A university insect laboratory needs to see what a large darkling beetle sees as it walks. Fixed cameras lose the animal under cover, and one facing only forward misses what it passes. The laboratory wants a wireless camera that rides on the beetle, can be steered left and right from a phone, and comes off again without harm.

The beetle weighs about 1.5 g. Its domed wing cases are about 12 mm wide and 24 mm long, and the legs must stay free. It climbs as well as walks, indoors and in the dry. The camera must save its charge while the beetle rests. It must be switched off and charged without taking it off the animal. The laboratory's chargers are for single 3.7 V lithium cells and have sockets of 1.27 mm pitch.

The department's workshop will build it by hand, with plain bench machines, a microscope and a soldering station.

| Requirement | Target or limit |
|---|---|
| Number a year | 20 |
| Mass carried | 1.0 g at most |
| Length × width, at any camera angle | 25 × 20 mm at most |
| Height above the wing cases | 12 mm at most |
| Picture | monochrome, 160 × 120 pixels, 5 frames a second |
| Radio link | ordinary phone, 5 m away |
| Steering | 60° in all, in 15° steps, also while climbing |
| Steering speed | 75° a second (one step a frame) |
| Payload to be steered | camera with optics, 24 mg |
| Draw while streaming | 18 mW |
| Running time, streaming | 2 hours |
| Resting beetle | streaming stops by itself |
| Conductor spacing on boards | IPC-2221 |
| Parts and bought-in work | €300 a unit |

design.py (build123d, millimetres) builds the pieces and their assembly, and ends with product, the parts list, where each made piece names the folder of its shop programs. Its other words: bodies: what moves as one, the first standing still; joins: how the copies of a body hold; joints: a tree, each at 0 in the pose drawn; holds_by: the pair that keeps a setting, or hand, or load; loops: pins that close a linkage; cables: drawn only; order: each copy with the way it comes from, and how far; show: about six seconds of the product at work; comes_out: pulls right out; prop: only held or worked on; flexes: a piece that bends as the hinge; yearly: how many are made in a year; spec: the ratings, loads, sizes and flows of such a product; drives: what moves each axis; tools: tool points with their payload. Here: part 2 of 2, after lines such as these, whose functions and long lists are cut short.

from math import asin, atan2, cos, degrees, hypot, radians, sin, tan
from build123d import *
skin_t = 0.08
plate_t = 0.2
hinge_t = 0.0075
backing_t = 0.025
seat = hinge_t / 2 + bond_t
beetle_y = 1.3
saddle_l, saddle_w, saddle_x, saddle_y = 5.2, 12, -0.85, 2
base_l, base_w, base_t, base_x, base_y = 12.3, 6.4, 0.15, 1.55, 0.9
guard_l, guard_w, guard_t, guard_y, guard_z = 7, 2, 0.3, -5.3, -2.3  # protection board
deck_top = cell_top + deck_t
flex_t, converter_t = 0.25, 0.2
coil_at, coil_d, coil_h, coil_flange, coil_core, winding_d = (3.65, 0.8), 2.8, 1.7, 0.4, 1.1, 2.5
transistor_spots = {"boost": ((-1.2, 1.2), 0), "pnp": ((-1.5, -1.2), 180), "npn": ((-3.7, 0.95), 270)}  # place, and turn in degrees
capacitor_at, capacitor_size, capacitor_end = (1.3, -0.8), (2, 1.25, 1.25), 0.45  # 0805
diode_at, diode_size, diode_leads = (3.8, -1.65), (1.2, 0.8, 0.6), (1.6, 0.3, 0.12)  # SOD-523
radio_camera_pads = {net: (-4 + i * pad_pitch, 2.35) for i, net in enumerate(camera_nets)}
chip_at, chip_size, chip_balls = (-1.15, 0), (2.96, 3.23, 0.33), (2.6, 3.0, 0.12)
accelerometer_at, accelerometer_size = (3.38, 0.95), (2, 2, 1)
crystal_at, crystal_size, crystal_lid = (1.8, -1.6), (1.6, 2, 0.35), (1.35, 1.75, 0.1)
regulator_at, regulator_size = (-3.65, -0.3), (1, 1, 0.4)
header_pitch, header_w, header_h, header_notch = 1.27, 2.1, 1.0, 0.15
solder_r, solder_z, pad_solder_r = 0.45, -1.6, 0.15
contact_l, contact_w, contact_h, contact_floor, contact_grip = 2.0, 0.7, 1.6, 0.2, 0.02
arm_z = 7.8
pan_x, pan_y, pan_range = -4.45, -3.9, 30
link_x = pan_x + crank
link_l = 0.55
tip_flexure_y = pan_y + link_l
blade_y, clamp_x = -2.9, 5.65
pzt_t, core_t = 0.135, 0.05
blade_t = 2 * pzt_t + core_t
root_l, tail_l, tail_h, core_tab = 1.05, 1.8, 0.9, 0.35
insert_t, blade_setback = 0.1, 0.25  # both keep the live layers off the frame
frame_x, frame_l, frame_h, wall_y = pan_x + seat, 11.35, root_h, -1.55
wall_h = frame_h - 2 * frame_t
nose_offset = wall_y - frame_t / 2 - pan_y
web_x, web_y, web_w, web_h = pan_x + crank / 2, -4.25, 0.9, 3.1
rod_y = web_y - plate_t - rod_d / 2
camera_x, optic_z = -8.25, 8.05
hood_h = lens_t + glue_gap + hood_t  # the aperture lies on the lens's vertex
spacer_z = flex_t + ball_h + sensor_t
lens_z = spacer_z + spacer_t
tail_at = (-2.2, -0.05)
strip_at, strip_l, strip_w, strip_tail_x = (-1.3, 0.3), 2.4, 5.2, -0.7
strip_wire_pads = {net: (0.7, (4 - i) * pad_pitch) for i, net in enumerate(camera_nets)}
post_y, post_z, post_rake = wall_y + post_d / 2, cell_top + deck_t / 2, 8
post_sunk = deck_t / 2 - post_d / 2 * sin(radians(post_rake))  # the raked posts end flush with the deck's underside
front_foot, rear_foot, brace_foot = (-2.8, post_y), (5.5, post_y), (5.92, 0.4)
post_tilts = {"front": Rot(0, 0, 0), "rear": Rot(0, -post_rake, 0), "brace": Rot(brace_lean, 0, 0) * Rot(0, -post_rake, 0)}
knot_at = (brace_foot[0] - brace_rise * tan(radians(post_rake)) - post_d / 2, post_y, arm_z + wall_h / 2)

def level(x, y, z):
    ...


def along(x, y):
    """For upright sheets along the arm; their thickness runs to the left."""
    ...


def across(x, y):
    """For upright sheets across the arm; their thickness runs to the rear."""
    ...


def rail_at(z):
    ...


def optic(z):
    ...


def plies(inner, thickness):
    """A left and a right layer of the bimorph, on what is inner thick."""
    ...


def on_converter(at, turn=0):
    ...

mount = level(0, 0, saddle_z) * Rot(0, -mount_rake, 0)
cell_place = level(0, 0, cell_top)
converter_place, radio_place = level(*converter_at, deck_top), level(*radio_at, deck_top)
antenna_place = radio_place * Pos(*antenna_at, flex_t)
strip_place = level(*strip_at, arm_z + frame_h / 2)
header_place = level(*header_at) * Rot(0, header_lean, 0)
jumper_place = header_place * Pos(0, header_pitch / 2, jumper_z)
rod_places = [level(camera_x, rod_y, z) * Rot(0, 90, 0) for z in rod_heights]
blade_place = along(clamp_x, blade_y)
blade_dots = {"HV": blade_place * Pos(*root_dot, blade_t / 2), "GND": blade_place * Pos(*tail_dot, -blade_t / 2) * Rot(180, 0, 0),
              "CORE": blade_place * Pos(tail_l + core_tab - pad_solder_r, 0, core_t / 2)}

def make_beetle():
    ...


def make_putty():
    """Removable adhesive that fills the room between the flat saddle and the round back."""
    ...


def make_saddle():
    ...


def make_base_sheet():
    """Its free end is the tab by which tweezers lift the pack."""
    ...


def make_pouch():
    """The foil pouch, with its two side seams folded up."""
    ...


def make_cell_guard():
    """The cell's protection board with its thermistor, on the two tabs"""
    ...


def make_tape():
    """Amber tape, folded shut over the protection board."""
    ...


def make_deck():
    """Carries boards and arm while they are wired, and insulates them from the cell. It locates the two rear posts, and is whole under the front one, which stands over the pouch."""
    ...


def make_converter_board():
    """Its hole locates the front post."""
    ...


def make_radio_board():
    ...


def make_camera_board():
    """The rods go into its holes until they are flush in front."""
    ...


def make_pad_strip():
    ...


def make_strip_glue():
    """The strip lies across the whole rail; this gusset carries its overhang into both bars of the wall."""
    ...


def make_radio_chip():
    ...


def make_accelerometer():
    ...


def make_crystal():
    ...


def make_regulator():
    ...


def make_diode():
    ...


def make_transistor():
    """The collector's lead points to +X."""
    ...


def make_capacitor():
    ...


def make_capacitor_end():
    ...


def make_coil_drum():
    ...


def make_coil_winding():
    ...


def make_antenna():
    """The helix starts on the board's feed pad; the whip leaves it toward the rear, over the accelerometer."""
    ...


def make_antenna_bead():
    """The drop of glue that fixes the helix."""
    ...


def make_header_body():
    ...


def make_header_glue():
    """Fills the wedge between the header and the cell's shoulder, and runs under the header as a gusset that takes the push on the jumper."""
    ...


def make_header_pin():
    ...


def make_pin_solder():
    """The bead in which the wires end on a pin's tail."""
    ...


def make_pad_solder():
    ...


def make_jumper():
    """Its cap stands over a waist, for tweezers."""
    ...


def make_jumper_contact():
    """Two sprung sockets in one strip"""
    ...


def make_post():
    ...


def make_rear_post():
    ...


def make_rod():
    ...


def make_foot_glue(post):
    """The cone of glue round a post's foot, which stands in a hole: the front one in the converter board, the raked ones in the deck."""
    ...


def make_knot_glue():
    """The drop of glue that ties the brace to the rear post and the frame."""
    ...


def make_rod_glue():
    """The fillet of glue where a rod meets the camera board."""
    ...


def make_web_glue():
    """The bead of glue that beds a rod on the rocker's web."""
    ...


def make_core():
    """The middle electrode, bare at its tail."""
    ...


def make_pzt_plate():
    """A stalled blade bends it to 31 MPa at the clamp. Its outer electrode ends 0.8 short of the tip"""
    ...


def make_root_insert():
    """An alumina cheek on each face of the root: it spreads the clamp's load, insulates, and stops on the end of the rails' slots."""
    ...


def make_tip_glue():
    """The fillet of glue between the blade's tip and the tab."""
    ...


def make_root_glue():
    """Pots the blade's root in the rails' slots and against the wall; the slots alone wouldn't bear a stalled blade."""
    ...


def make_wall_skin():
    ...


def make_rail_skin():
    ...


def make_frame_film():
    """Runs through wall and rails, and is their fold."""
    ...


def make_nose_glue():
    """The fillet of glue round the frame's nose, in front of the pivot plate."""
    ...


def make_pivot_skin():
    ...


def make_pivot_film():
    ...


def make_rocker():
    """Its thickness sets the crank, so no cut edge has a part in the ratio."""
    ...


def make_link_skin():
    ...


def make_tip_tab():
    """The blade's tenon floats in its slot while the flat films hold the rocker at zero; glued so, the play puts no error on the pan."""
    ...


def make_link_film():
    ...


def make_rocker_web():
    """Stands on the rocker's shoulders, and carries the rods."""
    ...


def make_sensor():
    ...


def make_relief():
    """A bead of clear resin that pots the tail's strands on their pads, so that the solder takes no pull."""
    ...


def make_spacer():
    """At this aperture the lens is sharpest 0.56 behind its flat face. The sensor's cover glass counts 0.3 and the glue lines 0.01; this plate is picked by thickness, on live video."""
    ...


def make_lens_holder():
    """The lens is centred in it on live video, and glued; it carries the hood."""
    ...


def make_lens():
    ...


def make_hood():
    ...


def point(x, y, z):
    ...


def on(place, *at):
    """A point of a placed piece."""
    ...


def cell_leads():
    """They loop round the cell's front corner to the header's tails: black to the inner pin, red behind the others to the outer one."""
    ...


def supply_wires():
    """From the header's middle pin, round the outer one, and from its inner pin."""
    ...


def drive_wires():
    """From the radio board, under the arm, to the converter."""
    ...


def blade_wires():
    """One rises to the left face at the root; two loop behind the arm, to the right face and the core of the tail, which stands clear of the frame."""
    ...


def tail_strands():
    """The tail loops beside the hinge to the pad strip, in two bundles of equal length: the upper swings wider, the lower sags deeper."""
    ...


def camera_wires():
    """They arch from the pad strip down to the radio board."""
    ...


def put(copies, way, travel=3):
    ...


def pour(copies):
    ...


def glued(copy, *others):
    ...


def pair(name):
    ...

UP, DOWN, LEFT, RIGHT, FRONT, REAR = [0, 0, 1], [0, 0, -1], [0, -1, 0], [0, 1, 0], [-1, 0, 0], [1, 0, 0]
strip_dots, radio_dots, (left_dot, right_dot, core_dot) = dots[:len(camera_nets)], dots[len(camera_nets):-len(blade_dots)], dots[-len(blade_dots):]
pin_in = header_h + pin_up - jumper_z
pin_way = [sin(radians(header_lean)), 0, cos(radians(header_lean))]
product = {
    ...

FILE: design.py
    "joins": [
        *glued("Putty-1", "Beetle-1", "Saddle-1"),  # a tack that peels off again
        *glued("Base sheet-1", "Saddle-1", "Cell tape-1", "Cell pouch-1"),
        *glued("Deck-1", "Cell tape-1", "Cell pouch-1", "Converter board-1", "Radio board-1", "Rear foot glue-1", "Brace foot glue-1"),
        ["Cell guard-1", "Cell pouch-1", "solder"],
        *[[part, "Converter board-1", "solder"] for part in ("Coil drum-1", "Diode-1", "Boost transistor-1", "PNP transistor-1", "NPN transistor-1", *pair("Capacitor end"))],
        *[[part, "Radio board-1", "solder"] for part in ("Radio chip-1", "Accelerometer-1", "Crystal-1", "Regulator-1", *radio_dots)],
        ["Antenna-1", "Radio board-1", "solder"],
        *glued("Antenna bead-1", "Antenna-1", "Radio board-1"),
        *glued("Header glue-1", "Header body-1", "Cell pouch-1", "Deck-1"),
        *[[f"Pin solder-{n}", f"Header pin-{n}", "solder"] for n in (1, 2, 3)],
        *[[dot, "Pad strip-1", "solder"] for dot in strip_dots],
        [left_dot, "PZT plate-1", "solder"], [right_dot, "PZT plate-2", "solder"], [core_dot, "Bimorph core-1", "solder"],
        *glued("Front foot glue-1", "Converter board-1", "Post-1"),
        *glued("Post-1", "Wall skin-1"),
        *glued("Rear post-1", "Rear foot glue-1", "Wall skin-1", "Knot glue-1"),
        *glued("Post-2", "Brace foot glue-1", "Knot glue-1"),
        *glued("Frame film-1", *pair("Wall skin"), *[f"Rail skin-{n}" for n in range(1, 5)]),
        *glued("Pad strip-1", "Rail skin-1", "Strip glue-1", "Strip relief-1"),
        *glued("Strip glue-1", "Wall skin-1"),
        *glued("Bimorph core-1", *pair("PZT plate")),  # the blade's edges and tail are varnished against flash-over once it is wired
        *glued("PZT plate-1", "Root insert-1"), *glued("PZT plate-2", "Root insert-2"),
        *glued("Root glue-1", *pair("Root insert"), "Rail skin-2", "Rail skin-3", "Wall skin-2"),
        *glued("Pivot skin-1", *pair("Wall skin"), "Nose glue-1"),
        *glued("Pivot film-1", "Pivot skin-1", "Rocker-1"),
        *glued("Link film-1", "Tip tab-1", "Link skin-1", "Rocker-1"),
        *glued("Tip glue-1", "Tip tab-1", *pair("PZT plate")),
        *glued("Rocker web-1", "Rocker-1", *pair("Web glue")),
        *glued("Rod-1", "Web glue-1", "Rod glue-1"), *glued("Rod-2", "Web glue-2", "Rod glue-2"),
        *glued("Camera board-1", *pair("Rod glue"), "Camera relief-1"),
        ["Image sensor-1", "Camera board-1", "solder"],
        *glued("Spacer-1", "Image sensor-1"),
        *glued("Lens holder-1", "Spacer-1", "Lens-1", "Hood-1"),
    ],
    "joints": [
        {"name": "pan", "type": "hinge", "on": "frame", "moves": "head", "at": point(pan_x, pan_y, arm_z), "axis": UP, "range": [-pan_range, pan_range], "flexes": "Pivot film-1"},
        {"name": "rocker flexure", "type": "hinge", "on": "head", "moves": "link", "at": point(link_x, pan_y, arm_z), "axis": UP, "range": [-32.5, 28], "flexes": "Link film-1"},
        {"name": "bimorph bend", "type": "hinge", "on": "frame", "moves": "blade", "at": point(clamp_x, blade_y, arm_z), "axis": UP, "range": [-0.46, 0.46], "flexes": "PZT plate-1"},
        {"name": "jumper", "type": "slide", "on": "frame", "moves": "jumper", "at": on(jumper_place, 0, 0, 0), "axis": pin_way, "range": [pin_in - contact_floor - contact_h, pin_in],
         "comes_out": True, "holds_by": ["Jumper contact-1", "Header pin-2"]},
    ],
    # No pin: the link film bends here a second time, between the link's skin and the tip tab
    "loops": [{"between": ["link", "blade"], "at": point(link_x, tip_flexure_y, arm_z), "axis": UP, "flexes": "Link film-1"}],
    # Peak is the blade's 0.09 N on the crank at mid travel. At the ends it has 4 uN m or more: the flexures take 2, the tail 1.1 and the head's weight 1.
    "drives": [{"joint": "pan", "by": ["Root insert-1", "PZT plate-1"], "rated": 7e-6, "peak": 14e-6, "speed": 75}],
    "tools": [{"on": "Hood-1", "at": point(camera_x - lens_z - hood_h, rod_y, optic_z), "payload_kg": 24e-6}],
    # Rails: the cell gives 3.7 V, 30 mA at most, through its protection board and the red and black leads to the header.
    #   The jumper is switch and stop: pulled, it cuts the supply, though the blade keeps its charge for a minute or so.
    #   The pins are minus, load and plus, so the jumper can't bridge the cell: on the inner two it is parked, off. The end pins take the charger.
    #   The regulator on the radio board gives 2.8 V: 4.5 mA for camera, accelerometer and controller, which runs on its own step-down stage, and 12.5 mA for the converter.
    #   The converter gives up to 250 V, 0.25 mJ a move, to the bimorph's left face; its right face is grounded. A zener stops the rail near 280 V, whatever the controller does.
    # Bimorph: Q2 and Q3 on the converter board tie its core to the rail or to ground, by the three blade wires; both off, its charge holds the angle; both on, they drain it.
    #   By the six drive wires the controller drains the rail, sets a side, and pulses the boost until SENSE reads the voltage calibrated for the angle. There is no encoder.
    # Image sensor: supply, control bus, clock and serial video by nine strands and nine wires to the controller.
    # Accelerometer: on the radio board, on the same bus, with a wake line.
    "cables": [*cell_leads(), *supply_wires(), *drive_wires(), *blade_wires(), *tail_strands(), *camera_wires()],
    # The blade gets its three wires on the bench, before it goes into the frame.
    # The tail is heat-set on a former before it is fitted: left flat, it would spring out against the jumper and turn the head 5 degrees to the left
    # It is soldered between camera board and pad strip, one hot-bar stroke an end; probes on the strip then give the live video on which the optics are set.
    # A jig holds the posts' rake and the arm's height while their glue sets, with the deck on a flat plate
    # Boards and arm are wired, flashed, calibrated and varnished on the bare deck. The cell comes last, and the header is soldered to its leads before it is glued, so no iron comes near the pouch.
    "order": [
        {"group": "frame", "steps": [
            {"put": ["Frame film-1"]}, put("Wall skin-1", RIGHT), put("Wall skin-2", LEFT), put("Rail skin-1", UP), put("Rail skin-4", DOWN), put("Rail skin-2, Rail skin-3", LEFT)]},
        {"group": "bimorph", "steps": [
            {"put": ["Bimorph core-1"]}, put("PZT plate-1", LEFT), put("PZT plate-2", RIGHT), put("Root insert-1", LEFT), put("Root insert-2", RIGHT),
            put(f"{left_dot}, {core_dot}", LEFT), put(right_dot, RIGHT)]},
        {"group": "linkage", "steps": [
            {"put": ["Rocker-1"]}, put("Pivot film-1", FRONT), put("Pivot skin-1", FRONT), put("Link film-1", REAR), put("Link skin-1", REAR), put("Tip tab-1", REAR)]},
        {"group": "strip", "steps": [{"put": ["Pad strip-1"]}, *[put(dot, UP) for dot in strip_dots], pour("Strip relief-1")]},
        {"group": "camera", "steps": [
            {"put": ["Camera board-1"]}, put("Image sensor-1", FRONT), pour("Camera relief-1"), put("Spacer-1", FRONT), put("Lens holder-1", FRONT), put("Lens-1", FRONT), put("Hood-1", FRONT)]},
        {"group": "arm", "steps": [
            {"put": ["@frame"]}, {"put": ["@bimorph"], "path": [[-tail_l - 1, 0, 0], [0, -3, 0]]}, put("@linkage", FRONT), pour("Root glue-1"), pour("Nose glue-1"), pour("Tip glue-1"),
            put("Rocker web-1", LEFT), put("Rod-1, Rod-2", LEFT), pour("Web glue-1, Web glue-2"), put("@camera", FRONT), pour("Rod glue-1, Rod glue-2"), put("@strip", UP), pour("Strip glue-1")]},
        {"group": "converter", "steps": [
            {"put": ["Converter board-1"]}, put("Diode-1, Boost transistor-1, PNP transistor-1, NPN transistor-1", UP),
            put("Capacitor-1, Capacitor end-1, Capacitor end-2", UP), put("Coil drum-1, Coil winding-1", UP)]},
        {"group": "radio", "steps": [
            {"put": ["Radio board-1"]}, put("Radio chip-1, Accelerometer-1, Crystal-1, Regulator-1", UP), *[put(dot, UP) for dot in radio_dots], put("Antenna-1", UP), pour("Antenna bead-1")]},
        {"group": "deck", "steps": [
            {"put": ["Deck-1"]}, put("@converter", UP), put("@radio", UP), put("Post-1, Rear post-1", UP, 8), pour("Front foot glue-1, Rear foot glue-1"),
            put("@arm", LEFT, 12), put("Post-2", UP, 8), pour("Brace foot glue-1, Knot glue-1")]},
        {"group": "header", "steps": [
            {"put": ["Header body-1", "Header pin-1", "Header pin-2", "Header pin-3"]}, put("Pin solder-1, Pin solder-2, Pin solder-3", [-part for part in pin_way])]},
        {"group": "pack", "steps": [
            {"put": ["Saddle-1"]}, put("Base sheet-1", UP), put("Cell pouch-1, Cell guard-1, Cell tape-1", UP, 5), put("@deck", UP),
            put("@header", RIGHT, 8), pour("Header glue-1"), put("Jumper-1, Jumper contact-1", pin_way, 5)]},
        {"put": ["Beetle-1"]}, pour("Putty-1"), put("@pack", UP, 8),  # the putty is pressed into shape by the pack
    ],
    "show": [{"move": {"pan": pan_range}, "seconds": 1}, *[{"move": {"pan": pan_range * step / 2}, "seconds": 0.8} for step in (1, 0, -1, -2)],
             {"move": {"pan": pan_range}, "seconds": 1.2}, {"move": {"pan": 0}, "seconds": 0.6}],
    # 248 mg of camera, arm and boards, a cell of 500 mg, and an estimated 40 mg of base sheet and saddle; the beetle isn't counted.
    # Watts and hours are those of streaming at 5 frames a second; the converter adds 46 mW while it charges the blade.
    "spec": {"grams": 0.79, "volts": 3.7, "watts": 0.018, "run_hours": 2,
             "work": [{"drive": "bimorph bend", "by": "motor", "out": "pan", "travel": 2 * pan_range}]},
}

if __name__ == "__main__":
    assembly = Compound(children=[
        level(0, beetle_y, 0) * make_beetle(),  # Beetle-1
        mount * Pos(saddle_x, beetle_y) * make_putty(),  # Putty-1
        mount * Pos(saddle_x, saddle_y) * make_saddle(),  # Saddle-1
        mount * Pos(base_x, base_y, plate_t) * make_base_sheet(),  # Base sheet-1
        cell_place * make_pouch(),  # Cell pouch-1
        cell_place * Pos(0, guard_y, guard_z) * make_cell_guard(),  # Cell guard-1
        cell_place * make_tape(),  # Cell tape-1
        cell_place * make_deck(),  # Deck-1
        converter_place * make_converter_board(),  # Converter board-1
        on_converter(coil_at) * make_coil_drum(),  # Coil drum-1
        on_converter(coil_at) * make_coil_winding(),  # Coil winding-1
        on_converter(diode_at) * make_diode(),  # Diode-1
        on_converter(*transistor_spots["boost"]) * make_transistor(),  # Boost transistor-1
        on_converter(*transistor_spots["pnp"]) * make_transistor(),  # PNP transistor-1
        on_converter(*transistor_spots["npn"]) * make_transistor(),  # NPN transistor-1
        on_converter(capacitor_at) * make_capacitor(),  # Capacitor-1
        *[on_converter(capacitor_at, turn) * make_capacitor_end() for turn in (0, 180)],  # Capacitor end
        radio_place * make_radio_board(),  # Radio board-1
        radio_place * Pos(*chip_at, flex_t) * make_radio_chip(),  # Radio chip-1
        radio_place * Pos(*accelerometer_at, flex_t) * make_accelerometer(),  # Accelerometer-1
        radio_place * Pos(*crystal_at, flex_t) * make_crystal(),  # Crystal-1
        radio_place * Pos(*regulator_at, flex_t) * make_regulator(),  # Regulator-1
        antenna_place * make_antenna(),  # Antenna-1
        antenna_place * make_antenna_bead(),  # Antenna bead-1
        header_place * make_header_body(),  # Header body-1
        header_place * make_header_glue(),  # Header glue-1
        *[header_place * Pos(0, n * header_pitch) * make_header_pin() for n in (-1, 0, 1)],  # Header pin
        *[header_place * Pos(0, n * header_pitch, solder_z) * make_pin_solder() for n in (-1, 0, 1)],  # Pin solder
        jumper_place * make_jumper(),  # Jumper-1
        jumper_place * Pos(0, 0, contact_floor) * make_jumper_contact(),  # Jumper contact-1
        level(*front_foot, deck_top) * make_post(),  # Post-1
        level(*brace_foot, post_z) * post_tilts["brace"] * make_post(),  # Post-2
        level(*rear_foot, post_z) * post_tilts["rear"] * Pos(0, 0, -post_sunk) * make_rear_post(),  # Rear post-1
        level(*front_foot, deck_top + converter_t) * make_foot_glue("front"),  # Front foot glue-1
        level(*rear_foot, deck_top) * make_foot_glue("rear"),  # Rear foot glue-1
        level(*brace_foot, deck_top) * make_foot_glue("brace"),  # Brace foot glue-1
        level(*knot_at) * make_knot_glue(),  # Knot glue-1
        along(frame_x, wall_y - skin_t) * make_frame_film(),  # Frame film-1
        *[along(frame_x, y) * make_wall_skin() for y in (wall_y, wall_y - skin_t - backing_t)],  # Wall skin
        *[rail_at(z) * make_rail_skin() for z in (frame_h / 2, wall_h / 2 + skin_t, -wall_h / 2, skin_t - frame_h / 2)],  # Rail skin
        along(clamp_x, blade_y + core_t / 2) * make_core(),  # Bimorph core-1
        *[place * make_pzt_plate() for place in plies(core_t, pzt_t)],  # PZT plate
        *[place * make_root_insert() for place in plies(blade_t, insert_t)],  # Root insert
        blade_place * make_root_glue(),  # Root glue-1
        across(link_x + seat + plate_t, blade_y) * make_tip_glue(),  # Tip glue-1
        across(pan_x - seat - plate_t, pan_y) * make_pivot_skin(),  # Pivot skin-1
        across(pan_x - seat - plate_t, pan_y + nose_offset) * make_nose_glue(),  # Nose glue-1
        across(pan_x - hinge_t / 2, pan_y) * make_pivot_film(),  # Pivot film-1
        across(pan_x + seat, pan_y) * make_rocker(),  # Rocker-1
        across(link_x - hinge_t / 2, pan_y) * make_link_film(),  # Link film-1
        across(link_x + seat, pan_y + link_l / 2) * make_link_skin(),  # Link skin-1
        across(link_x + seat, blade_y) * make_tip_tab(),  # Tip tab-1
        along(web_x, web_y) * make_rocker_web(),  # Rocker web-1
        *[place * Pos(0, 0, -flex_t) * make_rod() for place in rod_places],  # Rod
        *[place * make_rod_glue() for place in rod_places],  # Rod glue
        *[place * Pos(0, 0, web_x - camera_x) * make_web_glue() for place in rod_places],  # Web glue
        optic(0) * make_camera_board(),  # Camera board-1
        optic(0) * Pos(*tail_at) * Rot(180, 0, 0) * make_relief(),  # Camera relief-1
        optic(flex_t) * make_sensor(),  # Image sensor-1
        optic(spacer_z) * make_spacer(),  # Spacer-1
        optic(lens_z) * make_lens_holder(),  # Lens holder-1
        optic(lens_z) * make_lens(),  # Lens-1
        optic(lens_z + hood_h) * Rot(180, 0, 0) * make_hood(),  # Hood-1
        strip_place * make_pad_strip(),  # Pad strip-1
        strip_place * Pos(strip_tail_x, 0, flex_t) * make_relief(),  # Strip relief-1
        level(strip_at[0], wall_y, arm_z + frame_h / 2) * make_strip_glue(),  # Strip glue-1
        *[strip_place * Pos(*at, flex_t) * make_pad_solder() for at in strip_wire_pads.values()],  # Pad solder
        *[radio_place * Pos(*at, flex_t) * make_pad_solder() for at in radio_camera_pads.values()],  # Pad solder
        *[place * make_pad_solder() for place in blade_dots.values()],  # Pad solder
    ])
